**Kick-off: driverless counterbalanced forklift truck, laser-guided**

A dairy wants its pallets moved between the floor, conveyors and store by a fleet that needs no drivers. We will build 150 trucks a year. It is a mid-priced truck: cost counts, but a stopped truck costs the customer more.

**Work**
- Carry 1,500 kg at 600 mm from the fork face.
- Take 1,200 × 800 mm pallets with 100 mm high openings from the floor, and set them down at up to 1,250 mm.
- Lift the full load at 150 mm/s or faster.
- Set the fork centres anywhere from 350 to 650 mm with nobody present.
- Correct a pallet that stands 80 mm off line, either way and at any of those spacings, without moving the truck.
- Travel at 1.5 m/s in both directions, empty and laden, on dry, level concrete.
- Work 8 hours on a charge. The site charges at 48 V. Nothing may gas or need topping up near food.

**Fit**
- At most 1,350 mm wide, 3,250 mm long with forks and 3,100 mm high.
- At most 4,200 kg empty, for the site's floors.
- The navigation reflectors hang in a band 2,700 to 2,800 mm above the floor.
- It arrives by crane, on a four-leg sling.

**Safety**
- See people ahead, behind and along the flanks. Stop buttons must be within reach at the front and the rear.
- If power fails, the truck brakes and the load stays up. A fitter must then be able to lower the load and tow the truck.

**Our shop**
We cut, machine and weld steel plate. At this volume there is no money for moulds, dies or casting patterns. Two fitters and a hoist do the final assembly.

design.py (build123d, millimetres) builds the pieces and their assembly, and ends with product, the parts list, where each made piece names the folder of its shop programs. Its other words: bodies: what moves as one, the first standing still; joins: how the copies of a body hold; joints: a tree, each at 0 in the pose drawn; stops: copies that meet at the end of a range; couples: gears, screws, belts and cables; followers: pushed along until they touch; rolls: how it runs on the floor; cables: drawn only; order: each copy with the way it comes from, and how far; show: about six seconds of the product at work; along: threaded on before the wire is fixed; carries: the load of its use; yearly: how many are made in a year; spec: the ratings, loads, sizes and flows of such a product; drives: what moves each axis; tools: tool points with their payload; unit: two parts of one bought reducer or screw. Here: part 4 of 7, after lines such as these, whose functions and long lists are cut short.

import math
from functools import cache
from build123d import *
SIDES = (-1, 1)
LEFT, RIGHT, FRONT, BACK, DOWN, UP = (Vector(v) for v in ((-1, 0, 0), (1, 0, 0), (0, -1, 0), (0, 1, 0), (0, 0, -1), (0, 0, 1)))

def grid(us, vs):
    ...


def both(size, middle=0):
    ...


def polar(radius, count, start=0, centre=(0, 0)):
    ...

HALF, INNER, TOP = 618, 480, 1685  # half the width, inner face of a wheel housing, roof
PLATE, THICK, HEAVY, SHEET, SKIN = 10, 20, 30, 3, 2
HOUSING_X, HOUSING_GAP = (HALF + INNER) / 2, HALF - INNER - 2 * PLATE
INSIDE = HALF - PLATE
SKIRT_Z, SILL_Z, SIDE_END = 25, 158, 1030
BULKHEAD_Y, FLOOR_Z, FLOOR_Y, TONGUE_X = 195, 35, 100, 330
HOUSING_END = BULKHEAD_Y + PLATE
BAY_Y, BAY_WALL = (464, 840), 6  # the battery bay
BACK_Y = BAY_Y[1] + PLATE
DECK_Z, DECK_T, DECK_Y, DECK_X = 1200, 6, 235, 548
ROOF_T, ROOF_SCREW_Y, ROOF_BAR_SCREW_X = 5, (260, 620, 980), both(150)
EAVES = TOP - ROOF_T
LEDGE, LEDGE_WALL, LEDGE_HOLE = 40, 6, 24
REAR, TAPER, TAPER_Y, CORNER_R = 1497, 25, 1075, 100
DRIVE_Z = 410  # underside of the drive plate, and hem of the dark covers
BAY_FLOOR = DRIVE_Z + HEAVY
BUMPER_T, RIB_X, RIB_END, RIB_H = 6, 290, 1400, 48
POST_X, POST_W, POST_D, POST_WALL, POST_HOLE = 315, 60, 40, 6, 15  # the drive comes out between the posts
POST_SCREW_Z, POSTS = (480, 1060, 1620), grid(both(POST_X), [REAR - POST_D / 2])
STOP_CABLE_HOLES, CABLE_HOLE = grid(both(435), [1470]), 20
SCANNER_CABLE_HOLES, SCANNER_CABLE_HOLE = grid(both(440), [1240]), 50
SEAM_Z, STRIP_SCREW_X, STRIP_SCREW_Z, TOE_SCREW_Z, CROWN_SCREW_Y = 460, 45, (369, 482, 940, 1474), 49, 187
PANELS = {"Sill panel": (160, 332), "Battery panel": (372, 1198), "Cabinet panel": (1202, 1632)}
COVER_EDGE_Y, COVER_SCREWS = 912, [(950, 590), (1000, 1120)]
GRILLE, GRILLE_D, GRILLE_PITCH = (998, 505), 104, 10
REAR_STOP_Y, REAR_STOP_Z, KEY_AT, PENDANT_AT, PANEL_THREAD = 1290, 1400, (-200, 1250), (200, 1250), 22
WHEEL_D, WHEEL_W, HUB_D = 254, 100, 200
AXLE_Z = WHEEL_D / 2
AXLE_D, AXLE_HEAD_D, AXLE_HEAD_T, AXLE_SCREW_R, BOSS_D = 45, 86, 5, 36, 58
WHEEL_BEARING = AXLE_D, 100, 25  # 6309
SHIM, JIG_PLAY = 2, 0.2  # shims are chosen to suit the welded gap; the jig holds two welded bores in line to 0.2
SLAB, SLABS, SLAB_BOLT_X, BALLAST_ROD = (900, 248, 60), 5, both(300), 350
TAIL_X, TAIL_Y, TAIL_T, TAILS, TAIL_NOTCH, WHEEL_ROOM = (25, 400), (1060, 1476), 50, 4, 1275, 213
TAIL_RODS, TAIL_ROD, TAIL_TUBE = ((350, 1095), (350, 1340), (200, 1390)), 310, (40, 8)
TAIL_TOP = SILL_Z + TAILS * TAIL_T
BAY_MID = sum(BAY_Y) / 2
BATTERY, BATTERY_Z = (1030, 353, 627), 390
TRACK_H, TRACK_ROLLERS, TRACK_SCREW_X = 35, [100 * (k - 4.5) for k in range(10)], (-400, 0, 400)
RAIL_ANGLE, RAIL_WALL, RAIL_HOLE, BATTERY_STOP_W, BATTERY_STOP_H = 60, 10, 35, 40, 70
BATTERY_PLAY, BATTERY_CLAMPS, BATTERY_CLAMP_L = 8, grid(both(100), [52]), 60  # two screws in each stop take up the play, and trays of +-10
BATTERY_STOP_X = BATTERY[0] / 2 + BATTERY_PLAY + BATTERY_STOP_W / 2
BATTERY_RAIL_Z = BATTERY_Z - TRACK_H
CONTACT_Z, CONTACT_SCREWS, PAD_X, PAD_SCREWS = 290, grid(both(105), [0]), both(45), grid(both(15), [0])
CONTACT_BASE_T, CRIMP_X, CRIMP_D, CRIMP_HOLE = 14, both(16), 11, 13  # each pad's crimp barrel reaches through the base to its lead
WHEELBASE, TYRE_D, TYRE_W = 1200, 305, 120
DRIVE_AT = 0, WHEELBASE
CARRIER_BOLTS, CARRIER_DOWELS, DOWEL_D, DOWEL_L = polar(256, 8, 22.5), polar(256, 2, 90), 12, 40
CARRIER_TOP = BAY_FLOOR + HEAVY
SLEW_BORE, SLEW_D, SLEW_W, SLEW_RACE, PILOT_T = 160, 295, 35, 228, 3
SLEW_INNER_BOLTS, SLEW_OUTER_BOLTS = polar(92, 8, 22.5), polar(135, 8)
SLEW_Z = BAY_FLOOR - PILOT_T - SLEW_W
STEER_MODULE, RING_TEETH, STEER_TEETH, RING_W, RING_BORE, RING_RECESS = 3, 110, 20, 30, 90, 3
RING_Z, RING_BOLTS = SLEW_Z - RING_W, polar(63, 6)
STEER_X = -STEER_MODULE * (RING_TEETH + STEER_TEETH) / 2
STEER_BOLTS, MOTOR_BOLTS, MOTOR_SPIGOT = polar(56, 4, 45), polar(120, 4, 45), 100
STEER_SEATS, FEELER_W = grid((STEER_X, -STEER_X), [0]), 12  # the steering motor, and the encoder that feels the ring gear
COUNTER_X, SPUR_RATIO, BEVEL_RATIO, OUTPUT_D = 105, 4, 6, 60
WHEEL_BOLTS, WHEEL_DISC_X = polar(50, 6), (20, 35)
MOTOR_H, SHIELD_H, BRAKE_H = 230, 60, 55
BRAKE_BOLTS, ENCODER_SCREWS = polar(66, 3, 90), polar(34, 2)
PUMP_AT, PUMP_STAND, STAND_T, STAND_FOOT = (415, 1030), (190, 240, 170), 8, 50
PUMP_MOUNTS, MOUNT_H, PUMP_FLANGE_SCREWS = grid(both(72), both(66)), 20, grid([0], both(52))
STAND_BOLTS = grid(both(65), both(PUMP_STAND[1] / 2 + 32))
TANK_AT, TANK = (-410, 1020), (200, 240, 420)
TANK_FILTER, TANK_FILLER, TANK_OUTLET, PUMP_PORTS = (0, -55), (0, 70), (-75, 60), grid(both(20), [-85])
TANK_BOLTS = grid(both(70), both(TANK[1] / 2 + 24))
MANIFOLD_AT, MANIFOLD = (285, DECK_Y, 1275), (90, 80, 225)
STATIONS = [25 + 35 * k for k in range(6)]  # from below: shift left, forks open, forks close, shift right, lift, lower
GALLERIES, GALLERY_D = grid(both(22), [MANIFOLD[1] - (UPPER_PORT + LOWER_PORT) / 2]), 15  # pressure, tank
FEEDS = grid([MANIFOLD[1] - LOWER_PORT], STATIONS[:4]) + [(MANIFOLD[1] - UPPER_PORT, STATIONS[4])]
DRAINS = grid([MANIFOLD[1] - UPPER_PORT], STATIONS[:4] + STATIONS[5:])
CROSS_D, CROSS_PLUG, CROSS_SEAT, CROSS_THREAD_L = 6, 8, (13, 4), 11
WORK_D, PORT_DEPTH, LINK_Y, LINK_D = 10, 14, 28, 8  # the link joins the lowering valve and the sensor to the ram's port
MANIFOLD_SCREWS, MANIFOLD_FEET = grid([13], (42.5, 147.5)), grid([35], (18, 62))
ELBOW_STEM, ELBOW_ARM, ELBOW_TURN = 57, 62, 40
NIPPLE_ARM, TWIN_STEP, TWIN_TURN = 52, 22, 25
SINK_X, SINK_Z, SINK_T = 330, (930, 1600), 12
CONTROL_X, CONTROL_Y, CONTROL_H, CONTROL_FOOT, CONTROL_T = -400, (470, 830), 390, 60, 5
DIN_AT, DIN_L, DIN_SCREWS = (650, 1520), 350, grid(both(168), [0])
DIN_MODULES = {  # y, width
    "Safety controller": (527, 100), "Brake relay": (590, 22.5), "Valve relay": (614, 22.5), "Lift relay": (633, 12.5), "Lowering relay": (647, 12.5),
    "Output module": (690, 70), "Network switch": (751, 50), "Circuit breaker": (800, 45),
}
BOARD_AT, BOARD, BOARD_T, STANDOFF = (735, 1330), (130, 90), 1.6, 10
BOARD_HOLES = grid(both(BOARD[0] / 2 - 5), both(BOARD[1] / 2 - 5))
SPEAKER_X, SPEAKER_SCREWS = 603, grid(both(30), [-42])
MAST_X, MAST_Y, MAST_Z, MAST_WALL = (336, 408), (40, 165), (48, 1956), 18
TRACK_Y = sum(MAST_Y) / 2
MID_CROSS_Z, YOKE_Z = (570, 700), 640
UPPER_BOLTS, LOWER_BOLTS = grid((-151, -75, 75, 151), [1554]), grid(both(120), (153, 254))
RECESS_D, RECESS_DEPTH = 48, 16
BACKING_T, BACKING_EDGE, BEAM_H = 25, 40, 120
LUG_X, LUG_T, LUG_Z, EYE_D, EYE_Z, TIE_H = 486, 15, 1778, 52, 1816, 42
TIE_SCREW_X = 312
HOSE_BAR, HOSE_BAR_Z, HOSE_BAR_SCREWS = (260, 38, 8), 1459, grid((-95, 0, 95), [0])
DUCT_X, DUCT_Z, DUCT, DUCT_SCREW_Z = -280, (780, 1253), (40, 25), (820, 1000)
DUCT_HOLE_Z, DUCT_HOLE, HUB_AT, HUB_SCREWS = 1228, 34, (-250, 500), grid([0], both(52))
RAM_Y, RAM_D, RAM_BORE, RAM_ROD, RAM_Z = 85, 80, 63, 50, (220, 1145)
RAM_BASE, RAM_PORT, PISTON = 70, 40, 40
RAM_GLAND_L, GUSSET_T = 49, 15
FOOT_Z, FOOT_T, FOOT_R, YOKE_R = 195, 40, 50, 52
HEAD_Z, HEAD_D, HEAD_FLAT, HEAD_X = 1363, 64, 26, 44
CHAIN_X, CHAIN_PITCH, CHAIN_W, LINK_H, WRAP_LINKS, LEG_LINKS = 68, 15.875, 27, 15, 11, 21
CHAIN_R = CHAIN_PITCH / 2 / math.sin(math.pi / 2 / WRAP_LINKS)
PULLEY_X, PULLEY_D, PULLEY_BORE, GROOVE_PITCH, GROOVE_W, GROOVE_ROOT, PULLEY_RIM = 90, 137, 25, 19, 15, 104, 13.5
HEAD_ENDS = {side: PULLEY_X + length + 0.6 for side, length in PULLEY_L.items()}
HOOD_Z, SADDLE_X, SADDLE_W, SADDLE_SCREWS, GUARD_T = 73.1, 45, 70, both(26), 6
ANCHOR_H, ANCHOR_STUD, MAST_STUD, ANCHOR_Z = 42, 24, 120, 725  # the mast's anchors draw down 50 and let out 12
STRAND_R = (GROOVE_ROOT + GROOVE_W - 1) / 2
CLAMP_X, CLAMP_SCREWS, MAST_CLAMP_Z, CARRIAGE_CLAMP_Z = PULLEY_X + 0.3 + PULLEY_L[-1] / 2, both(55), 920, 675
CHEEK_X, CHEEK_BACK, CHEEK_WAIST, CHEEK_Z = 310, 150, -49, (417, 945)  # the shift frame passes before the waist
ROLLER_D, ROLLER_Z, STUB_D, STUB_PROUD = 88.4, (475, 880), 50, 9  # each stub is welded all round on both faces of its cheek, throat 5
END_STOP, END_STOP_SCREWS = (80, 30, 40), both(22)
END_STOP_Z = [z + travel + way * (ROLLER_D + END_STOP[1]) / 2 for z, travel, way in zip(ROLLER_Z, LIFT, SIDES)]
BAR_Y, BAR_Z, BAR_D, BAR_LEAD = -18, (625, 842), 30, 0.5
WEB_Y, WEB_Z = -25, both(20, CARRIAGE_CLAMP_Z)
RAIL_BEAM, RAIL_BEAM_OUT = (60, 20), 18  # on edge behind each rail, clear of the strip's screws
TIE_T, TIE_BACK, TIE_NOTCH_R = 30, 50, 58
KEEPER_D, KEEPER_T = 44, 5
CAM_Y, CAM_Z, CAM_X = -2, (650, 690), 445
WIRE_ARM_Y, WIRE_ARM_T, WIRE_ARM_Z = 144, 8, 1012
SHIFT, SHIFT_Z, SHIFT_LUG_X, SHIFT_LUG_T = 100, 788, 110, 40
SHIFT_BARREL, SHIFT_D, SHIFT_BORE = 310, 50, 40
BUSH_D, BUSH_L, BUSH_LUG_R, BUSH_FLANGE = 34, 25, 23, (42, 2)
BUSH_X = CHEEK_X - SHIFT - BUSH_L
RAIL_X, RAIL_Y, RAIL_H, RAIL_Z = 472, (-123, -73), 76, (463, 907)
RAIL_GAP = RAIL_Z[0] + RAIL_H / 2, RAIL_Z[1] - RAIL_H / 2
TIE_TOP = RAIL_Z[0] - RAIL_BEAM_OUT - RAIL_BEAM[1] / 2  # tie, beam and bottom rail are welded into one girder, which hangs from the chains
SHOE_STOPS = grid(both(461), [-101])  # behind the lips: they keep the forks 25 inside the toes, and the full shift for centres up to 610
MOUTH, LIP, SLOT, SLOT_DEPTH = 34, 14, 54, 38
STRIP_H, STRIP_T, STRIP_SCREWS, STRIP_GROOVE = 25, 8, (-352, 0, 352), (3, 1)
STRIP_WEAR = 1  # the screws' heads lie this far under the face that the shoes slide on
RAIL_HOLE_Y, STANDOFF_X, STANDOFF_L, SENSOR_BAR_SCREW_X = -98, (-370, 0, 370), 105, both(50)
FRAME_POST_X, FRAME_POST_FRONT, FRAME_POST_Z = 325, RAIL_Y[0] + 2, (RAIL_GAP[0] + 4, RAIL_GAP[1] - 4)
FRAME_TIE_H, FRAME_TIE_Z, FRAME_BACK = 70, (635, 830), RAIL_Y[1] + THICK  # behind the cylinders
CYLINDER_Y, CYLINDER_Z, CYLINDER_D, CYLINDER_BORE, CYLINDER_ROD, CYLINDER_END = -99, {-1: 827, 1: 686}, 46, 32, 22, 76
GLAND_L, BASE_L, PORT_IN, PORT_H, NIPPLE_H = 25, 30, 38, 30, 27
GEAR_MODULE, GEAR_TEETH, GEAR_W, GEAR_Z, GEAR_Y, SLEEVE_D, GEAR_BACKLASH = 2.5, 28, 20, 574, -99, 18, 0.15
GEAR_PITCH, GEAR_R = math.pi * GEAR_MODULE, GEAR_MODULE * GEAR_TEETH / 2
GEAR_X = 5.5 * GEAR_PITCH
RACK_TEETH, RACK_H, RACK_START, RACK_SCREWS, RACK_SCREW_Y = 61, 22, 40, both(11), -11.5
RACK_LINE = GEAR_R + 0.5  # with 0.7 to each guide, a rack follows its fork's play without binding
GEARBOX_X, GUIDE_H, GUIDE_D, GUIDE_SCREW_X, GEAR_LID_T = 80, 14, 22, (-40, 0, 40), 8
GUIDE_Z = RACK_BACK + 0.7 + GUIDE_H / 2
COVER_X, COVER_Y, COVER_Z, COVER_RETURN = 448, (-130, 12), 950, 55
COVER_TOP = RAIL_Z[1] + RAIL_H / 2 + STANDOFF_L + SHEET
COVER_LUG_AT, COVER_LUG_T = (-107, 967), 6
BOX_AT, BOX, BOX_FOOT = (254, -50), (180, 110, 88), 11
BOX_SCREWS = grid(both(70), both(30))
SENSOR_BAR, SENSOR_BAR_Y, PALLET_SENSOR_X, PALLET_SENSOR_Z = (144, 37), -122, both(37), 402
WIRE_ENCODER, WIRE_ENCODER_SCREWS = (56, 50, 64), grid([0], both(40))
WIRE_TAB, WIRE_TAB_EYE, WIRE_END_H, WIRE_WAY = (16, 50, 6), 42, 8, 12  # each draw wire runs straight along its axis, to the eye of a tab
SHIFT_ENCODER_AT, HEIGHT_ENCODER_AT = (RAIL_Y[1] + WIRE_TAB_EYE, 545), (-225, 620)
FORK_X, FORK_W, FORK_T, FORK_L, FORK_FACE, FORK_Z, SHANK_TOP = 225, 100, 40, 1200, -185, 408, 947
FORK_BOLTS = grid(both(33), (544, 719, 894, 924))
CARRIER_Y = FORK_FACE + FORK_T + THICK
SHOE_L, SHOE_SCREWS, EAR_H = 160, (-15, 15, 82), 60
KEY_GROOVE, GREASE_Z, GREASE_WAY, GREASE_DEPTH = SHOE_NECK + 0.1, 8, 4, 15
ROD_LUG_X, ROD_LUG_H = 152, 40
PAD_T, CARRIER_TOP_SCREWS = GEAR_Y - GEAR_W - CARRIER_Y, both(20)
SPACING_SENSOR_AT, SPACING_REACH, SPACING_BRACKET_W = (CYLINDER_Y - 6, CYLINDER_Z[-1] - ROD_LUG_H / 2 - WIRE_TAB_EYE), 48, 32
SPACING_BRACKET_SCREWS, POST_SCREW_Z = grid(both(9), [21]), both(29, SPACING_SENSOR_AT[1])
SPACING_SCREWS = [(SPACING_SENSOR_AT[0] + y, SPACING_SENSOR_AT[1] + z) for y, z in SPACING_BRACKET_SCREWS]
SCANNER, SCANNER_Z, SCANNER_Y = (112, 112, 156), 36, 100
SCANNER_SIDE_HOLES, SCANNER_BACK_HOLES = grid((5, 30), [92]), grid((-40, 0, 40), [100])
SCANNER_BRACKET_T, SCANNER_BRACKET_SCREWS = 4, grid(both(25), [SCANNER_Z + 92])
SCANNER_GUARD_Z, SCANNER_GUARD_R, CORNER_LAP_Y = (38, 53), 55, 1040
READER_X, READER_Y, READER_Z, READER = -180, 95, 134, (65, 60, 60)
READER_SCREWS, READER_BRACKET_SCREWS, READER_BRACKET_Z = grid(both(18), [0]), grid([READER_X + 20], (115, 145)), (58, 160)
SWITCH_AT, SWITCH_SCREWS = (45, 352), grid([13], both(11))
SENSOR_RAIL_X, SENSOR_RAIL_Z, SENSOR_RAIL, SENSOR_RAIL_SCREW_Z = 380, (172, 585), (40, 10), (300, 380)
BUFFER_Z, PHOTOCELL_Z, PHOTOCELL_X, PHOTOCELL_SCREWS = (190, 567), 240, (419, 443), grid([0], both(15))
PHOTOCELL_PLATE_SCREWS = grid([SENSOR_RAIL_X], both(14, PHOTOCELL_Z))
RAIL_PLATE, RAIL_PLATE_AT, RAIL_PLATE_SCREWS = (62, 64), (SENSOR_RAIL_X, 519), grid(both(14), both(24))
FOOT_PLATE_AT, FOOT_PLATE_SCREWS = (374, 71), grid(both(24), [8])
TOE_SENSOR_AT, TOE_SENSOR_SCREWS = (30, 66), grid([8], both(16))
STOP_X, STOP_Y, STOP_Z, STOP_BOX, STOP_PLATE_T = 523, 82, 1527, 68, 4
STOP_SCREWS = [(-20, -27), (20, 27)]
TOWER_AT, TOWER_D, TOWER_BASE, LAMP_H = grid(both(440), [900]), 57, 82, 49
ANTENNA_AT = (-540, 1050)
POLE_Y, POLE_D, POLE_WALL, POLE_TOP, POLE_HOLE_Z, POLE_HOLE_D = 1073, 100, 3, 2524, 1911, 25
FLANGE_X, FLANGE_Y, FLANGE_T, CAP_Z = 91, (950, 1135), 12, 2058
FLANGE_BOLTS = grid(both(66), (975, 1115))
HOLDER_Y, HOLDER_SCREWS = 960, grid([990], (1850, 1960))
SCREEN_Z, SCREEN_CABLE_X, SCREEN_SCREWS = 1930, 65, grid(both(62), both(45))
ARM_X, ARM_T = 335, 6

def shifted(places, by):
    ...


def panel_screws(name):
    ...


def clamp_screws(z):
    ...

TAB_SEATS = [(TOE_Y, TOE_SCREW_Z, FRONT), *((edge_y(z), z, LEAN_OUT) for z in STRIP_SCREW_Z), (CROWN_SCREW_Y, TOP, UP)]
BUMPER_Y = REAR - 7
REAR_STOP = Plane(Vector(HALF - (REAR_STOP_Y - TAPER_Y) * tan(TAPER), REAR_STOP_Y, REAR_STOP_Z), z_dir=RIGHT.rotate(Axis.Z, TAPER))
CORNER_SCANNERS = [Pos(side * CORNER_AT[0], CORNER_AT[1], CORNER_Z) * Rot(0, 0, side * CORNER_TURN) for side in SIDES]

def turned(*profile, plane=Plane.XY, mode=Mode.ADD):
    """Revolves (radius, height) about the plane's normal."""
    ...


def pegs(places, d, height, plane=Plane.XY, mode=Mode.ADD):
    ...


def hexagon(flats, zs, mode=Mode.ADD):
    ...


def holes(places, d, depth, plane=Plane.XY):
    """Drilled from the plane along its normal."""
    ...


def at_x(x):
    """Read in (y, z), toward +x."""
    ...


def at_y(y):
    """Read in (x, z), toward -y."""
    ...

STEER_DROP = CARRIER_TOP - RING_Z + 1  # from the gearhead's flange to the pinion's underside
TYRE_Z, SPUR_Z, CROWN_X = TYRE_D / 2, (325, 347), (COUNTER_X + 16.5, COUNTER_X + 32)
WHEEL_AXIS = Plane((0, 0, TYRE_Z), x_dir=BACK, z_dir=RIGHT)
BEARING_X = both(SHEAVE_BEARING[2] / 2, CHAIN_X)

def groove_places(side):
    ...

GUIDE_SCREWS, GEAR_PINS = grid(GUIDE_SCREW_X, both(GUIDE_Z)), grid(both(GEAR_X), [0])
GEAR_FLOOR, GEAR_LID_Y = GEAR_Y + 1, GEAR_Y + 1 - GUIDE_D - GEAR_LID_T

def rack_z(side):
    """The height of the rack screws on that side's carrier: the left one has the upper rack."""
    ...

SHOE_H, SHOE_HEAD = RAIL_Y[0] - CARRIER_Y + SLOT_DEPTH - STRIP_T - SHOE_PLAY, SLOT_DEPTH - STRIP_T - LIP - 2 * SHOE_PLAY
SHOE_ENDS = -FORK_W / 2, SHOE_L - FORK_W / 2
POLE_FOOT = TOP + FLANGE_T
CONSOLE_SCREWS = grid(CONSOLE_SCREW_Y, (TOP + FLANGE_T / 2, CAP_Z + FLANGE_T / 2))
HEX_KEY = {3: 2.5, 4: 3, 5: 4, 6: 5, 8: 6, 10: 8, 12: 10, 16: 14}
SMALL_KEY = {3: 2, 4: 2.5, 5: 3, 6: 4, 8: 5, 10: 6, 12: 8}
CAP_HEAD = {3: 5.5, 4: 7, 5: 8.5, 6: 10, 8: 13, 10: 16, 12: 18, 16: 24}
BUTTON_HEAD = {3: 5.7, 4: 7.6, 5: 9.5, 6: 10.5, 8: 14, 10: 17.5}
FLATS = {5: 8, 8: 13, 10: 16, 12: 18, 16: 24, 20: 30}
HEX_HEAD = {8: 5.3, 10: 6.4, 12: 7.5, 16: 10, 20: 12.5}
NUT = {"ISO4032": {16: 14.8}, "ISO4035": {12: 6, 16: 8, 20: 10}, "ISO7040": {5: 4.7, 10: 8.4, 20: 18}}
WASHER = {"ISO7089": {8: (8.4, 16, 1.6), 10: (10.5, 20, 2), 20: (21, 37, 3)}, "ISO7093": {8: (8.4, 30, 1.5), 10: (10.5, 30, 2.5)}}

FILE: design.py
@cache
def make_fastener(standard):
    kind, size = standard.split(" M")
    d, length = (*map(float, size.split("x")), 0)[:2]
    r = d / 2
    shank = (r, 0.6 - length), (r - 0.6, -length), (0, -length)
    with BuildPart() as part:
        if kind == "ISO4762":
            head = CAP_HEAD[d] / 2
            turned((0, d), (head - 0.1 * d, d), (head, 0.9 * d), (head, 0), (r, 0), *shank)
            hexagon(HEX_KEY[d], (0.45 * d, d), Mode.SUBTRACT)
        elif kind == "ISO7380":
            head = BUTTON_HEAD[d] / 2
            turned((0, 0.55 * d), (0.7 * head, 0.55 * d, 0.5 * d), (head, 0.1 * d), (head, 0), (r, 0), *shank)
            hexagon(SMALL_KEY[d], (0.2 * d, d), Mode.SUBTRACT)
        elif kind == "ISO10642":
            turned((0, 0), (1.12 * d, 0), (r, -0.62 * d), *shank)
            hexagon(SMALL_KEY[d], (-0.4 * d, 0), Mode.SUBTRACT)
        elif kind == "ISO4017":
            hexagon(FLATS[d], (0, HEX_HEAD[d]))
            turned((0, 0), (r, 0), *shank)
        elif kind == "ISO4026":
            turned((0, 0), (r, 0), *shank)
            hexagon(d / 2, (-0.65 * d, 0), Mode.SUBTRACT)
        elif kind == "ROD":
            turned((0, 0), (r, 0), *shank)
        elif kind in NUT:
            hexagon(FLATS[d], (0, NUT[kind][d]))
            if kind == "ISO7040":
                collar, top = FLATS[d] / 2, NUT[kind][d] + 0.3 * d
                turned((0, 0), (0.94 * collar, 0), (0.94 * collar, NUT[kind][d]), (0.8 * collar, top), (0, top))
            holes([(0, 0)], d, 2 * d)
        else:
            bore, outside, thickness = WASHER[kind][d]
            pegs([(0, 0)], outside, thickness)
            holes([(0, 0)], bore, thickness)
    return part.part


# Where the copies stand


def facing(point, way, x=None):
    return Plane(point, x_dir=x, z_dir=way).location


def on_x(x):
    return at_x(x).location


def on_y(y):
    return at_y(y).location


def lifted(z):
    return Pos(0, 0, z)


def pair_x(x, thickness):
    """A plate on each side, its inner face x from the middle."""
    return [on_x(-x - thickness), on_x(x)]


def pair_y(y, thickness):
    """A plate drawn on the right, its back at y, and the same turned round on the left."""
    return [Rot(0, 0, 180) * on_y(thickness - y), on_y(y)]


def along_x(x, places, way):
    return [facing((x, y, z), RIGHT * way, BACK * way) for y, z in places]


def along_y(y, places, way):
    return [facing((x, y, z), BACK * way, LEFT * way) for x, z in places]


def along_z(z, places, way=1):
    return [facing((x, y, z), UP * way, RIGHT) for x, y in places]


def outward(x, places, way=1):
    """On both sides, pointing away from the middle, or toward it."""
    return [at for side in SIDES for at in along_x(side * x, places, side * way)]


def shelf(point, out):
    """An angle bar with its corner at the point, one leg reaching out and the other down."""
    return facing(point, out.cross(DOWN), out)


def on_strips(rise):
    return [facing(Vector(side * HOUSING_X + x, y, z) + out * rise, out) for side in SIDES for y, z, out in TAB_SEATS for x in both(STRIP_SCREW_X)]


def spacing_port(side, distance, way):
    """On the cylinder of that side's fork, whose base is on the other side; the hose leaves along way."""
    return facing((-side * (FRAME_POST_X - distance), CYLINDER_Y, CYLINDER_Z[side] + side * PORT_H), UP * side, way)


def strand_x(side, groove):
    return side * (PULLEY_X + 0.3 + groove_places(side)[groove])


def shift_port(distance, groove):
    """Under the shift cylinder, turned toward the hose that comes down from that groove."""
    x = distance - CHEEK_X
    return facing((x, BAR_Y, SHIFT_Z - PORT_H), DOWN, (strand_x(-1, groove) - x, RAM_Y - STRAND_R - BAR_Y, 0))


def clamps(side):
    """On the bulkhead, and on the carriage."""
    return [facing((side * CLAMP_X, y, z), way, RIGHT) for y, z, way in ((BULKHEAD_Y, MAST_CLAMP_Z, FRONT), (WEB_Y, CARRIAGE_CLAMP_Z, BACK))]


def on_rail(module):
    return along_x(CONTROL_X, [(DIN_MODULES[module][0], DIN_AT[1])], -1)


HERE = Location()
AXLE, HEAD_AXIS, DRIVE = [(0, AXLE_Z)], [(RAM_Y, HEAD_Z)], Pos(*DRIVE_AT)
HEAD, PUMP, OIL = Pos(0, RAM_Y, HEAD_Z), Pos(*PUMP_AT, BAY_FLOOR), Pos(*TANK_AT, BAY_FLOOR)
MOTOR, STEERING = DRIVE * lifted(CARRIER_TOP), DRIVE * Pos(STEER_X, 0, CARRIER_TOP)
BRAKE_Z, PUMP_Z = CARRIER_TOP + MOTOR_H + SHIELD_H, BAY_FLOOR + PUMP_STAND[2] + MOUNT_H
HALF_TOOTH = Rot(0, 0, 180 / STEER_TEETH)
WHEEL_BEARINGS = [at * lifted(z) for at in outward(HOUSING_X, AXLE) for z in (-WHEEL_W / 2, WHEEL_W / 2 - WHEEL_BEARING[2])]
BALLAST_TOP, TAIL_ROD_PLACES = FLOOR_Z + THICK + SLABS * SLAB[2], [(side * x, y) for side in SIDES for x, y in TAIL_RODS]
MANIFOLD_PORTS = grid([MANIFOLD_AT[0]], [MANIFOLD_AT[2] + z for z in STATIONS])
VALVE_FACE, MANIFOLD_TOP = DECK_Y + MANIFOLD[1], MANIFOLD_AT[2] + MANIFOLD[2]
GALLERY_ENDS = shifted(GALLERIES, MANIFOLD_AT)
HOSE_WAY = DOWN.rotate(Axis.Y, -ELBOW_TURN)

RAM_FOOT, FEELER = Pos(0, RAM_Y, RAM_Z[0]), DRIVE * Pos(*STEER_SEATS[1], CARRIER_TOP)
ANCHORS = grid(both(CHAIN_X), [RAM_Y + CHAIN_R])
ROLLERS, BARS = grid([TRACK_Y], ROLLER_Z), grid([BAR_Y], BAR_Z)
SPACING_BARREL = FRAME_POST_X + CYLINDER_END
SPACING_CYLINDERS = [facing((-side * FRAME_POST_X, CYLINDER_Y, CYLINDER_Z[side]), RIGHT * side, UP * side) for side in SIDES]
WIRE_TABS = [facing((-ROD_LUG_X, SPACING_SENSOR_AT[0], CYLINDER_Z[-1] - ROD_LUG_H / 2), LEFT, BACK), facing((-WIRE_TAB[2] / 2, RAIL_Y[1], SHIFT_ENCODER_AT[1]), RIGHT, DOWN)]
BATTERY_CLAMP_PLACES = shifted(BATTERY_CLAMPS, (BAY_MID, BATTERY_RAIL_Z))
SHIFT_CYLINDER = facing((-CHEEK_X, BAR_Y, SHIFT_Z), RIGHT, DOWN)
PINION_PHASE = -math.degrees((GEAR_PITCH / 2 - FORK_X - RACK_START - GEAR_X) % GEAR_PITCH / GEAR_R)
SCANNERS = [Pos(0, SCANNER_Y, SCANNER_Z), *CORNER_SCANNERS]
STOP_BOXES = outward(STOP_X, [(STOP_Y, STOP_Z)])
REAR_STOPS = [facing((side * REAR_STOP.origin.X, REAR_STOP_Y, REAR_STOP_Z), (side * REAR_STOP.z_dir.X, REAR_STOP.z_dir.Y, 0), UP) * lifted(SKIN) for side in SIDES]
DOOR_UNITS = along_y(REAR + SKIN, (KEY_AT, PENDANT_AT), 1)
ROLLER_STUBS = [facing((side * (CHEEK_X + THICK), y, z), RIGHT * side, BACK) for side in SIDES for y, z in ROLLERS]
TRACKS = [Pos(0, y, BATTERY_RAIL_Z) * Rot(0, 0, turn) for y, turn in zip(BAY_Y, (0, 180))]
PHOTOCELL_Y = MAST_Y[0] - SENSOR_RAIL[1] - SHEET
PHOTOCELLS = along_y(PHOTOCELL_Y, grid(PHOTOCELL_X, [PHOTOCELL_Z]), -1)
SWITCH = on_x(-MAST_X[1] - 28) * Pos(*SWITCH_AT)
SINK_FACE, DECK_TOP, NAV = BACK_Y + SINK_T, DECK_Z + DECK_T, Pos(0, POLE_Y, POLE_TOP + ARM_T)
BOARD_POSTS = shifted(BOARD_HOLES, BOARD_AT)
CHARGER = facing((0, BUMPER_Y, CONTACT_Z), BACK, LEFT)
CHARGING_PADS = [CHARGER * Rot(0, 0, turn) * Pos(PAD_X[0], 0, CONTACT_BASE_T) for turn in (0, 180)]
SPEAKERS = [Pos(side * SPEAKER_X, GRILLE[0], BAY_FLOOR) * Rot(0, 0, -90 * side) for side in SIDES]

PLACES = {
    # Chassis
    "Side plate": pair_x(INSIDE, PLATE),
    "Inner cheek": pair_x(INNER, PLATE),
    "Floor plate": [lifted(FLOOR_Z)],
    "Front bulkhead": [on_y(HOUSING_END)],
    "Upper nut plate": [on_y(HOUSING_END + BACKING_T)],
    "Lower nut plate": [on_y(HOUSING_END + BACKING_T)],
    "Mast ledge": pair_y(BULKHEAD_Y, THICK),
    "Bay wall": [on_y(BAY_Y[0])],
    "Rear bulkhead": [on_y(BACK_Y)],
    "Sill": along_z(SILL_Z, grid(both(HOUSING_X), [0])),
    "Wheel box wall": along_y(HOUSING_END, grid(both(HOUSING_X), [0]), -1),
    "Strip tab": [facing(Vector(x, y, z) - out * PLATE, out, RIGHT) for x in both(HOUSING_X) for y, z, out in TAB_SEATS],
    "Axle boss": outward(INNER, AXLE) + outward(HALF, AXLE, -1),
    "Tip block": pair_x(INNER + PLATE, HEAVY),
    "Drive plate": [lifted(DRIVE_Z)],
    "Drive rib": pair_x(RIB_X, THICK),
    "Bumper": [HERE],
    "Left corner bracket": [HERE],
    "Right corner bracket": [HERE],
    "Scanner guard": [lifted(SCANNER_GUARD_Z[1]) * Rot(0, 180, 0), lifted(SCANNER_GUARD_Z[0])],
    "Battery rail": [shelf((0, BAY_Y[0], BATTERY_RAIL_Z), BACK), shelf((0, BAY_Y[1], BATTERY_RAIL_Z), FRONT)],
    "Deck ledge": [shelf((0, y, DECK_Z), FRONT) for y in (BAY_Y[0] - BAY_WALL, BAY_Y[1])],
    "Roof ledge": [shelf((side * INSIDE, ROOF_SCREW_Y[1], EAVES), LEFT * side) for side in SIDES],
    "Roof bar": [shelf((0, REAR - 10, EAVES), FRONT)],
    "Rear post": along_z(0, POSTS),
    "Crane socket": along_z(EAVES - HEAVY, POSTS),
    "Socket plug": along_z(TOP, POSTS),
    "Ballast slab": [Pos(0, BAY_MID, FLOOR_Z + THICK + k * SLAB[2]) for k in range(SLABS)],
    "Tail slab": [at for k in range(TAILS) for at in (lifted(TAIL_TOP - k * TAIL_T) * Rot(0, 180, 0), lifted(TAIL_TOP - (k + 1) * TAIL_T))],
    "Tail spacer": along_z(TAIL_TOP, TAIL_ROD_PLACES),
    "Ballast washer": along_z(BALLAST_TOP, grid(SLAB_BOLT_X, [BAY_MID])) + along_z(SILL_Z, TAIL_ROD_PLACES, -1),
    "Ballast rod": along_z(FLOOR_Z + BALLAST_ROD, grid(SLAB_BOLT_X, [BAY_MID])),
    "Tail rod": along_z(BAY_FLOOR - TAIL_ROD, TAIL_ROD_PLACES, -1),
    "Ballast nut": along_z(BALLAST_TOP + 3, grid(SLAB_BOLT_X, [BAY_MID])) + along_z(SILL_Z - 3, TAIL_ROD_PLACES, -1),
    "Battery": [Pos(0, BAY_MID, BATTERY_Z)],
    "Battery track": TRACKS,
    "Track screw": [at * Pos(x, RAIL_HOLE, SHEET) for at in TRACKS for x in TRACK_SCREW_X],
    "Battery stop": along_z(BATTERY_RAIL_Z, grid(both(BATTERY_STOP_X), [BAY_MID])),
    "Battery stop screw": along_z(BATTERY_RAIL_Z + BATTERY_STOP_H, grid(both(BATTERY_STOP_X), (BAY_Y[0] + RAIL_HOLE, BAY_Y[1] - RAIL_HOLE))),
    "Battery clamp screw": outward(BATTERY[0] / 2 + BATTERY_CLAMP_L, BATTERY_CLAMP_PLACES),
    "Battery clamp nut": outward(BATTERY_STOP_X + BATTERY_STOP_W / 2, BATTERY_CLAMP_PLACES),
    # Covers
    "Toe cover": pair_x(INNER, HALF - INNER),
    "Front strip": pair_x(INNER, HALF - INNER),
    "Strip washer": on_strips(SHEET),
    "Strip screw": on_strips(SHEET + 1.6),
    "Sill panel": pair_x(HALF, SKIN),
    "Battery panel": pair_x(HALF, SKIN),
    "Cabinet panel": pair_x(HALF, SKIN),
    "Left corner cover": [HERE],
    "Right corner cover": [HERE],
    "Rear door": [on_y(REAR + SKIN)],
    "Panel screw": outward(HALF + SKIN, [place for name in PANELS for place in panel_screws(name)] + COVER_SCREWS) + along_y(REAR + SKIN, grid(both(POST_HOLE, -POST_X) + both(POST_HOLE, POST_X), POST_SCREW_Z), 1),
    "Roof": [lifted(EAVES)],
    "Roof screw": along_z(TOP, grid(both(INSIDE - LEDGE_HOLE), ROOF_SCREW_Y) + grid(ROOF_BAR_SCREW_X, [REAR - 10 - LEDGE_HOLE])),
    # Front wheels
    "Front axle": [facing((side * HALF, 0, AXLE_Z), RIGHT * side, UP) for side in SIDES],
    "Axle screw": outward(HALF + AXLE_HEAD_T, polar(AXLE_SCREW_R, 2, 90, AXLE[0])),
    "Wheel hub": outward(HOUSING_X, AXLE),
    "Front tyre": outward(HOUSING_X, AXLE),
    "Wheel bearing inner": WHEEL_BEARINGS,
    "Wheel bearing outer": WHEEL_BEARINGS,
    "Bearing spacer": outward(HOUSING_X, AXLE),
    "Wheel shim": [at * lifted(z) for at in outward(HOUSING_X, AXLE) for z in (-WHEEL_W / 2 - SHIM, WHEEL_W / 2)],
    # Drive and steering
    "Drive carrier": [DRIVE * lifted(BAY_FLOOR)],
    "Carrier bolt": along_z(CARRIER_TOP, shifted(CARRIER_BOLTS, DRIVE_AT)),
    "Carrier dowel": along_z(BAY_FLOOR - DOWEL_L / 2, shifted(CARRIER_DOWELS, DRIVE_AT)),
    "Slewing pilot": [DRIVE * lifted(BAY_FLOOR - PILOT_T)],
    "Slewing inner ring": [DRIVE * lifted(SLEW_Z)],
    "Slewing outer ring": [DRIVE * lifted(SLEW_Z)],
    "Inner ring screw": along_z(CARRIER_TOP - 11, shifted(SLEW_INNER_BOLTS, DRIVE_AT)),
    "Outer ring screw": along_z(SLEW_Z + SLEW_W - 11, shifted(SLEW_OUTER_BOLTS, DRIVE_AT)),
    "Ring gear": [DRIVE * lifted(RING_Z)],
    "Ring gear screw": along_z(SLEW_Z - RING_RECESS, shifted(RING_BOLTS, DRIVE_AT)),
    "Steering pinion": [STEERING * lifted(-STEER_DROP) * HALF_TOOTH],
    "Steering gearhead": [STEERING],
    "Steering motor": [STEERING],
    "Steering output": [STEERING * HALF_TOOTH],
    "Steering screw": along_z(CARRIER_TOP + 14, shifted(STEER_BOLTS, (STEER_X, WHEELBASE))),
    "Pinion washer": along_z(RING_Z - 1, [(STEER_X, WHEELBASE)], -1),
    "Pinion screw": along_z(RING_Z - 2.5, [(STEER_X, WHEELBASE)], -1),
    "Steering encoder": [FEELER],
    "Encoder pinion": [FEELER * HALF_TOOTH],
    "Steering encoder screw": [FEELER * Pos(*place, 6) for place in STEER_BOLTS],
    "Gearbox housing": [DRIVE],
    "Gearbox input": [DRIVE],
    "Gearbox countershaft": [DRIVE * Pos(COUNTER_X, 0)],
    "Gearbox output": [DRIVE * WHEEL_AXIS.location],
    "Drive wheel": [DRIVE * WHEEL_AXIS.location],
    "Drive tyre": [DRIVE * WHEEL_AXIS.location],
    "Wheel bolt": along_x(WHEEL_DISC_X[0], shifted(WHEEL_BOLTS, (WHEELBASE, TYRE_Z)), -1),
    "Traction stator": [MOTOR],
    "Traction end shield": [MOTOR],
    "Traction rotor": [MOTOR],
    "Motor screw": along_z(CARRIER_TOP + 15, shifted(MOTOR_BOLTS, DRIVE_AT)),
    "Brake magnet": [DRIVE * lifted(BRAKE_Z)],
    "Brake disc": [DRIVE * lifted(BRAKE_Z)],
    "Brake screw": along_z(BRAKE_Z + BRAKE_H, shifted(BRAKE_BOLTS, DRIVE_AT)),
    "Traction encoder": [DRIVE * lifted(BRAKE_Z + BRAKE_H)],
    "Traction encoder screw": along_z(BRAKE_Z + BRAKE_H + 4, shifted(ENCODER_SCREWS, DRIVE_AT)),
    # Hydraulics
    "Pump stand": [PUMP],
    "Stand bolt": along_z(BAY_FLOOR + STAND_T, shifted(STAND_BOLTS, PUMP_AT)),
    "Tank washer": along_z(BAY_FLOOR + 10, shifted(TANK_BOLTS, TANK_AT)),
    "Tank bolt": along_z(BAY_FLOOR + 12, shifted(TANK_BOLTS, TANK_AT)),
    "Pump mount": along_z(PUMP_Z - MOUNT_H, shifted(PUMP_MOUNTS, PUMP_AT)),
    "Pump motor": [Pos(*PUMP_AT, PUMP_Z)],
    "Gear pump": [Pos(*PUMP_AT, PUMP_Z)],
    "Pump flange screw": along_z(PUMP_Z - 12, shifted(PUMP_FLANGE_SCREWS, PUMP_AT), -1),
    "Pump screw": along_z(PUMP_Z + 12, shifted(PUMP_MOUNTS, PUMP_AT)),
    "Oil tank": [OIL],
    "Return filter": [OIL * Pos(*TANK_FILTER, TANK[2])],
    "Filler cap": [OIL * Pos(*TANK_FILLER, TANK[2])],
    "Manifold": [Pos(*MANIFOLD_AT)],
    "Manifold bracket": [Pos(MANIFOLD_AT[0] + MANIFOLD[0] / 2, DECK_Y, DECK_TOP)],
    "Manifold screw": along_x(MANIFOLD_AT[0] + MANIFOLD[0] / 2 + DECK_T, shifted(MANIFOLD_SCREWS, MANIFOLD_AT[1:]), 1),
    "Manifold foot screw": along_z(DECK_TOP + DECK_T, shifted(MANIFOLD_FEET, (MANIFOLD_AT[0] + MANIFOLD[0] / 2, DECK_Y))),
    "Cartridge valve": along_y(VALVE_FACE, MANIFOLD_PORTS[0:4:2], 1),
    "Limiting valve": along_y(VALVE_FACE, MANIFOLD_PORTS[1:4:2], 1),
    "Lift valve": along_y(VALVE_FACE, MANIFOLD_PORTS[4:5], 1),
    "Lowering valve": along_y(VALVE_FACE, MANIFOLD_PORTS[5:], 1),
    "Pressure sensor": along_z(MANIFOLD_TOP, [(MANIFOLD_AT[0], DECK_Y + LINK_Y)]),
    "Gallery plug": along_z(MANIFOLD_AT[2], GALLERY_ENDS, -1),
    "Cross plug": [at for side, places in zip(SIDES, (FEEDS, DRAINS)) for at in along_x(MANIFOLD_AT[0] + side * (MANIFOLD[0] / 2 - CROSS_SEAT[1]), shifted(places, MANIFOLD_AT[1:]), side)],
    "Hose elbow": [facing((x, DECK_Y, z), FRONT, HOSE_WAY) for x, z in MANIFOLD_PORTS[:5]] + [facing((*end, MANIFOLD_TOP), UP, way) for end, way in zip(GALLERY_ENDS, (LEFT, RIGHT))],
    # Mast
    "Left upright": [Pos(-MAST_X[1], TRACK_Y) * Rot(0, 0, -90)],
    "Right upright": [Pos(MAST_X[1], TRACK_Y) * Rot(0, 0, 90)],
    "Upper cross plate": [on_y(BULKHEAD_Y)],
    "Lower cross plate": [on_y(BULKHEAD_Y)],
    "Middle cross plate": [on_y(MAST_Y[1] + THICK)],
    "Ram foot": [Pos(0, RAM_Y, FOOT_Z)],
    "Ram gusset": pair_x(FOOT_R, GUSSET_T),
    "Ram yoke": [Pos(0, RAM_Y, YOKE_Z)],
    "Lifting lug": pair_y(MAST_Y[0] + LUG_T, LUG_T),
    "Top tie": [lifted(MAST_Z[1] - 1 - TIE_H)],
    "Tie screw": along_y(MAST_Y[1], [(TIE_SCREW_X, MAST_Z[1] - 1 - TIE_H / 2)], -1),
    "End stop": outward(MAST_X[1] - MAST_WALL, grid([TRACK_Y], END_STOP_Z), -1),
    "End stop screw": outward(MAST_X[1] - MAST_WALL - END_STOP[2], grid([TRACK_Y + y for y in END_STOP_SCREWS], END_STOP_Z), -1),
    "Mast washer": along_y(MAST_Y[1] + RECESS_DEPTH, UPPER_BOLTS + LOWER_BOLTS, -1),
    "Mast bolt": along_y(MAST_Y[1] + RECESS_DEPTH - 3, UPPER_BOLTS + LOWER_BOLTS, -1),
    "Hose bar": along_y(BULKHEAD_Y, [(0, HOSE_BAR_Z)], -1),
    "Hose bar screw": along_y(BULKHEAD_Y - HOSE_BAR[2], shifted(HOSE_BAR_SCREWS, (0, HOSE_BAR_Z)), -1),
    "Cable duct": along_y(BULKHEAD_Y, [(DUCT_X, 0)], -1),
    "Duct screw": along_y(BULKHEAD_Y - 2, grid([DUCT_X], DUCT_SCREW_Z), -1),
    "Bulkhead grommet": along_y(BULKHEAD_Y, STOP_CABLE_HOLES, -1),
    "Duct grommet": along_y(HOUSING_END, [(DUCT_X, DUCT_HOLE_Z)], 1),
    "Floor grommet": along_z(BAY_FLOOR, SCANNER_CABLE_HOLES),
    "Line clamp": clamps(-1),
    "Cable clamp": clamps(1),
    "Line clamp screw": along_y(BULKHEAD_Y - 8, clamp_screws(MAST_CLAMP_Z), -1) + along_y(WEB_Y + 8, clamp_screws(CARRIAGE_CLAMP_Z), 1),
    "Sensor hub": along_y(BULKHEAD_Y, [HUB_AT], -1),
    "Sensor hub screw": along_y(BULKHEAD_Y - 20, shifted(HUB_SCREWS, HUB_AT), -1),
    # Ram, head and chains
    "Ram barrel": [RAM_FOOT],
    "Ram elbow": [RAM_FOOT * facing((RAM_D / 2, 0, RAM_PORT), RIGHT, UP)],
    "Ram rod": [HEAD],
    "Ram screw": along_z(FOOT_Z, [(0, RAM_Y)], -1),
    "Head shaft": along_x(0, HEAD_AXIS, 1),
    "Head screw": along_z(HEAD_Z + HEAD_FLAT + SHEET, [(0, RAM_Y)]),
    "Chain sheave": outward(CHAIN_X, HEAD_AXIS),
    "Sheave bearing inner": outward(BEARING_X[0], HEAD_AXIS),
    "Sheave bearing outer": outward(BEARING_X[0], HEAD_AXIS),
    "Sheave circlip": outward(BEARING_X[1] + 0.05, HEAD_AXIS),
    "Bore circlip": outward(BEARING_X[1] + 0.05, HEAD_AXIS),
    "Hose pulley": along_x(-PULLEY_X - 0.3, HEAD_AXIS, -1),
    "Cable pulley": along_x(PULLEY_X + 0.3, HEAD_AXIS, 1),
    "Pulley washer": [at for side in SIDES for at in along_x(side * HEAD_ENDS[side], HEAD_AXIS, side)],
    "Pulley screw": [at for side in SIDES for at in along_x(side * (HEAD_ENDS[side] + 2.5), HEAD_AXIS, side)],
    "Hood saddle": [HEAD * lifted(HEAD_FLAT)],
    "Left hood": [HEAD * on_x(4 - HEAD_ENDS[-1])],
    "Right hood": [HEAD * on_x(SADDLE_X)],
    "Chain guard": along_z(HEAD_Z + HOOD_Z - SHEET - GUARD_T, grid(both(CHAIN_X), [RAM_Y])),
    "Saddle screw": along_z(HEAD_Z + HEAD_FLAT + SHEET, grid(SADDLE_SCREWS, [RAM_Y])),
    "Lift chain": [at for x in both(CHAIN_X) for at in along_x(x, HEAD_AXIS, 1)],
    "Mast chain anchor": along_z(ANCHOR_Z, ANCHORS),
    "Anchor nut": along_z(YOKE_Z + THICK, ANCHORS) + along_z(YOKE_Z, ANCHORS, -1),
    "Anchor lock nut": along_z(YOKE_Z - NUT["ISO4032"][16], ANCHORS, -1),
    "Carriage chain anchor": along_z(TIE_TOP, grid(both(CHAIN_X), [RAM_Y - CHAIN_R])),
    # Carriage
    "Carriage cheek": pair_x(CHEEK_X, THICK),
    "Carriage web": [on_y(WEB_Y)],
    "Carriage tie": [lifted(TIE_TOP - TIE_T)],
    "Switch cam": pair_y(CAM_Y, PLATE),
    "Wire arm": [on_y(WIRE_ARM_Y + WIRE_ARM_T / 2)],
    "Rail beam": [Pos(0, RAIL_Y[1], z + side * RAIL_BEAM_OUT) for side, z in zip(SIDES, RAIL_Z)],
    "Roller stub": ROLLER_STUBS,
    "Roller ring": ROLLER_STUBS,
    "Roller cover": ROLLER_STUBS,
    "Guide bar": along_x(0, BARS, 1),
    "Keeper": outward(CHEEK_X + THICK, BARS),
    "Keeper screw": outward(CHEEK_X + THICK + KEEPER_T, BARS),
    "Shift barrel": [SHIFT_CYLINDER],
    "Shift rod": [SHIFT_CYLINDER],
    "Spacing barrel": SPACING_CYLINDERS,
    "Spacing rod": SPACING_CYLINDERS,
    "Cylinder nut": along_x(-CHEEK_X - THICK, [(BAR_Y, SHIFT_Z)], -1) + [at * Rot(180, 0, 0) * lifted(THICK) for at in SPACING_CYLINDERS],
    "Shift rod screw": along_x(SHIFT_LUG_X + SHIFT_LUG_T, [(BAR_Y, SHIFT_Z)], 1),
    "Rod screw": [at * lifted(FRAME_POST_X + ROD_LUG_X + THICK) for at in SPACING_CYLINDERS],
    "Cylinder elbow": [shift_port(PORT_IN, 4), shift_port(SHIFT_BARREL - PORT_IN, 1), spacing_port(-1, SPACING_BARREL - PORT_IN, LEFT.rotate(Axis.Z, -TWIN_TURN)), spacing_port(1, PORT_IN, RIGHT)],
    "Twin elbow": [spacing_port(-1, PORT_IN, LEFT), spacing_port(1, SPACING_BARREL - PORT_IN, LEFT.rotate(Axis.Z, -TWIN_TURN))],
    # Rails, shift frame and forks
    "Top rail": along_y(RAIL_Y[1], [(0, RAIL_Z[1])], -1),
    "Bottom rail": along_y(RAIL_Y[1], [(0, RAIL_Z[0])], -1),
    "Frame post": pair_x(FRAME_POST_X, THICK),
    "Post screw": along_y(FRAME_POST_FRONT, grid(both(FRAME_POST_X + THICK / 2), POST_SCREW_Z), -1),
    "Frame tie": along_y(FRAME_BACK, grid([0], FRAME_TIE_Z), -1),
    "Bush lug": [Pos(0, y, z) * at for at in pair_x(BUSH_X, BUSH_L) for y, z in BARS],
    "Shift lug": [on_x(SHIFT_LUG_X)],
    "Gear back plate": along_y(RAIL_Y[1], [(0, GEAR_Z)], -1),
    "Wire tab": WIRE_TABS,
    "Wire end": [at * Pos(0, WIRE_TAB_EYE, WIRE_TAB[2]) for at in WIRE_TABS],
    "Shoe stop": along_z(RAIL_GAP[0], SHOE_STOPS) + along_z(RAIL_GAP[1], SHOE_STOPS, -1),
    "Cover lug": pair_x(COVER_X - SHEET - COVER_LUG_T, COVER_LUG_T),
    "Guide bush": outward(BUSH_X, BARS, -1),
    "Wear strip": along_y(RAIL_Y[0] + SLOT_DEPTH, grid([0], RAIL_Z), -1),
    "Wear strip screw": along_y(RAIL_Y[0] + SLOT_DEPTH - STRIP_T + STRIP_WEAR, grid(STRIP_SCREWS, RAIL_Z), -1),
    "Rack guide": along_y(GEAR_FLOOR, grid([0], both(GUIDE_Z, GEAR_Z)), -1),
    "Pinion sleeve": along_y(GEAR_FLOOR, shifted(GEAR_PINS, (0, GEAR_Z)), -1),
    "Spacing pinion": [at * Rot(0, 0, PINION_PHASE) for at in along_y(GEAR_FLOOR - 0.5, shifted(GEAR_PINS, (0, GEAR_Z)), -1)],
    "Gear lid": along_y(GEAR_FLOOR - GUIDE_D, [(0, GEAR_Z)], -1),
    "Gear lid screw": along_y(GEAR_LID_Y, shifted(GUIDE_SCREWS, (0, GEAR_Z)), -1),
    "Sleeve washer": along_y(GEAR_LID_Y, shifted(GEAR_PINS, (0, GEAR_Z)), -1),
    "Sleeve screw": along_y(GEAR_LID_Y - 2.5, shifted(GEAR_PINS, (0, GEAR_Z)), -1),
    "Rack": [facing((side * (FORK_X + RACK_START), GEAR_Y - GEAR_W, GEAR_Z - side * RACK_LINE), BACK, LEFT * side) for side in SIDES],
    "Rack pad": along_y(GEAR_Y - GEAR_W, [(side * FORK_X, rack_z(side)) for side in SIDES], -1),
    "Rack screw": along_y(CARRIER_Y - THICK, [(side * FORK_X + x, rack_z(side)) for side in SIDES for x in RACK_SCREWS], -1),
    "Left fork carrier": along_y(CARRIER_Y, [(-FORK_X, 0)], -1),
    "Right fork carrier": along_y(CARRIER_Y, [(FORK_X, 0)], -1),
    "Rod lug": [lifted(CYLINDER_Z[side]) * at for side, at in zip(SIDES, pair_x(ROD_LUG_X, THICK))],
    "Slide shoe": [facing((side * FORK_X, CARRIER_Y + SHOE_H, RAIL_Z[1]), FRONT, LEFT * side) for side in SIDES],
    "Floating shoe": [facing((side * FORK_X, CARRIER_Y + SHOE_H, RAIL_Z[0]), FRONT, LEFT * side) for side in SIDES],
    "Grease nipple": [facing((side * (FORK_X - SHOE_ENDS[1]), CARRIER_Y + SHOE_H - GREASE_Z, RAIL_Z[1]), LEFT * side, FRONT) for side in SIDES],
    "Shoe screw": along_y(CARRIER_Y - THICK, [(side * (FORK_X - x), z) for side in SIDES for x, z in grid(SHOE_SCREWS, RAIL_Z)], -1),
    "Carrier top screw": along_z(SHANK_TOP - 2, grid([x - FORK_X for x in CARRIER_TOP_SCREWS], [CARRIER_Y - THICK / 2])),
    "Fork": [facing((x, FORK_FACE, FORK_Z), LEFT, FRONT) for x in both(FORK_X)],
    "Fork screw": along_y(FORK_FACE, [place for x in both(FORK_X) for place in shifted(FORK_BOLTS, (x, 0))], -1),
    "Top cover": [HERE],
    "Cover standoff": along_z(RAIL_Z[1] + RAIL_H / 2, grid(STANDOFF_X, [RAIL_HOLE_Y])),
    "Top cover screw": along_z(COVER_TOP, grid(STANDOFF_X, [RAIL_HOLE_Y])) + outward(COVER_X, [COVER_LUG_AT]),
    "Entry frame": [lifted(COVER_TOP)],
    "Junction box": [Pos(*BOX_AT, COVER_TOP)],
    "Junction box screw": along_z(COVER_TOP - SHEET, shifted(BOX_SCREWS, BOX_AT), -1),
    "Sensor bar": [HERE],
    "Sensor bar screw": along_z(RAIL_Z[0] - RAIL_H / 2 - SHEET, grid(SENSOR_BAR_SCREW_X, [RAIL_HOLE_Y]), -1),
    "Barrel sensor": along_y(SENSOR_BAR_Y, grid(PALLET_SENSOR_X, [PALLET_SENSOR_Z]), -1),
    "Spacing bracket": [Pos(-FRAME_POST_X - THICK, *SPACING_SENSOR_AT)],
    "Spacing bracket screw": along_x(-FRAME_POST_X - THICK - SHEET, SPACING_SCREWS, -1),
    "Spacing encoder": along_x(SHEET - SPACING_REACH - FRAME_POST_X - THICK, [SPACING_SENSOR_AT], 1),
    "Sensor nut": along_y(SENSOR_BAR_Y + SHEET, grid(PALLET_SENSOR_X, [PALLET_SENSOR_Z]), 1) + along_x(-SPACING_REACH - FRAME_POST_X - THICK, [SPACING_SENSOR_AT], -1),

    "Shift encoder": along_x(CHEEK_X + THICK, [SHIFT_ENCODER_AT], 1),
    "Wire encoder": along_y(MAST_Y[1], [HEIGHT_ENCODER_AT], -1),
    "Wire encoder screw": along_x(CHEEK_X + THICK + 4, shifted(WIRE_ENCODER_SCREWS, SHIFT_ENCODER_AT), 1) + along_y(MAST_Y[1] - 4, shifted(WIRE_ENCODER_SCREWS, HEIGHT_ENCODER_AT), -1),
    # Scanners and switches
    "Scanner body": SCANNERS,
    "Scanner optics": SCANNERS,
    "Scanner bracket": SCANNERS[:1],
    "Scanner bracket screw": along_y(MAST_Y[1] - SCANNER_BRACKET_T, SCANNER_BRACKET_SCREWS, -1),
    "Scanner screw": outward(SCANNER[0] / 2 + SCANNER_BRACKET_T, shifted(SCANNER_SIDE_HOLES, (SCANNER_Y, SCANNER_Z))) + [at * screw for side, at in zip(SIDES, CORNER_SCANNERS) for screw in along_y(SCANNER[1] / 2 + SCANNER_BRACKET_T, [(side * x, z) for x, z in SCANNER_BACK_HOLES[1:]], 1)],
    "Reader": [Pos(READER_X, READER_Y, READER_Z)],
    "Reader bracket": [HERE],
    "Reader screw": along_x(READER_X - SHEET, shifted(READER_SCREWS, (READER_Y, READER_Z)), -1),
    "Reader bracket screw": along_y(MAST_Y[1] - SHEET, READER_BRACKET_SCREWS, -1),
    "Limit switch": [SWITCH],
    "Switch lever": [SWITCH],
    "Limit switch screw": along_x(-MAST_X[1] - 28, shifted(SWITCH_SCREWS, SWITCH_AT), -1),
    "Sensor rail": [on_y(MAST_Y[0])],
    "Sensor rail screw": along_y(MAST_Y[0] - SENSOR_RAIL[1], grid([SENSOR_RAIL_X], SENSOR_RAIL_SCREW_Z), -1),
    "Rail buffer": along_y(MAST_Y[0] - SENSOR_RAIL[1], grid([SENSOR_RAIL_X], BUFFER_Z), -1),
    "Rail plate": along_y(PHOTOCELL_Y + SHEET, [RAIL_PLATE_AT], -1),
    "Photocell plate": [on_y(PHOTOCELL_Y + SHEET)],
    "Photocell": PHOTOCELLS,
    "Photocell lens": PHOTOCELLS,
    "Photocell screw": along_y(PHOTOCELL_Y + SHEET, [place for x in PHOTOCELL_X for place in shifted(PHOTOCELL_SCREWS, (x, PHOTOCELL_Z))], 1),
    "Foot plate": along_y(MAST_Y[0], [FOOT_PLATE_AT], -1),
    "Plate screw": along_y(PHOTOCELL_Y, PHOTOCELL_PLATE_SCREWS + shifted(RAIL_PLATE_SCREWS, RAIL_PLATE_AT), -1) + along_y(MAST_Y[0] - SHEET, shifted(FOOT_PLATE_SCREWS, FOOT_PLATE_AT), -1),
    "Toe sensor": [on_x(INNER - 34) * Pos(*TOE_SENSOR_AT)],
    "Toe sensor screw": along_x(INNER - 14, shifted(TOE_SENSOR_SCREWS, TOE_SENSOR_AT), -1),
    "Stop plate": [Pos(0, STOP_Y, STOP_Z) * at for at in pair_x(STOP_X - STOP_PLATE_T, STOP_PLATE_T)],
    "Stop box": STOP_BOXES,
    "Stop lid": STOP_BOXES,
    "Stop collar": STOP_BOXES,
    "Stop button": STOP_BOXES,
    "Stop gland": outward(STOP_X, [(STOP_Y, STOP_Z)], -1),
    "Stop screw": [at * Pos(*place, -STOP_PLATE_T) * Rot(180, 0, 0) for at in STOP_BOXES for place in STOP_SCREWS],
    "Rear stop button": REAR_STOPS,
    "Key switch": DOOR_UNITS[:1],
    "Pendant socket": DOOR_UNITS[1:],
    "Panel nut": [at * lifted(-SKIN) * Rot(180, 0, 0) for at in REAR_STOPS + DOOR_UNITS],
    # Roof and pole
    "Tower base": along_z(TOP, TOWER_AT),
    "Green lamp": along_z(TOP + TOWER_BASE, TOWER_AT),
    "Amber lamp": along_z(TOP + TOWER_BASE + LAMP_H, TOWER_AT),
    "Red lamp": along_z(TOP + TOWER_BASE + 2 * LAMP_H, TOWER_AT),
    "Tower buzzer": along_z(TOP + TOWER_BASE + 3 * LAMP_H, TOWER_AT[:1]),
    "Tower cap": along_z(TOP + TOWER_BASE + 3 * LAMP_H, TOWER_AT[1:]),
    "Antenna": along_z(TOP, [ANTENNA_AT]),
    "Roof nut": along_z(EAVES, [*TOWER_AT, ANTENNA_AT], -1),
    "Pole": [Pos(0, POLE_Y)],
    "Pole grommet": along_y(POLE_Y, [(0, POLE_HOLE_Z)], -1),
    "Pole flange": [lifted(TOP)],
    "Pole collar": [lifted(CAP_Z)],
    "Pole gusset": [on_x(-ARM_T / 2)],
    "Cross arm": [Pos(0, POLE_Y, POLE_TOP)],
    "Pole bolt": along_z(POLE_FOOT, FLANGE_BOLTS),
    "Pole nut": along_z(EAVES, FLANGE_BOLTS, -1),
    "Left console": [HERE],
    "Right console": [HERE],
    "Console screw": outward(FLANGE_X + SHEET, CONSOLE_SCREWS),
    "Pendant holder": [HERE],
    "Holder screw": along_x(FLANGE_X + 2 * SHEET, HOLDER_SCREWS, 1),
    "Holder nut": along_x(FLANGE_X, HOLDER_SCREWS, -1),
    "Touch screen": along_y(FLANGE_Y[1] + SHEET, [(0, SCREEN_Z)], 1),
    "Screen screw": along_y(FLANGE_Y[1], shifted(SCREEN_SCREWS, (0, SCREEN_Z)), -1),
    "Navigation body": [NAV],
    "Navigation head": [NAV],
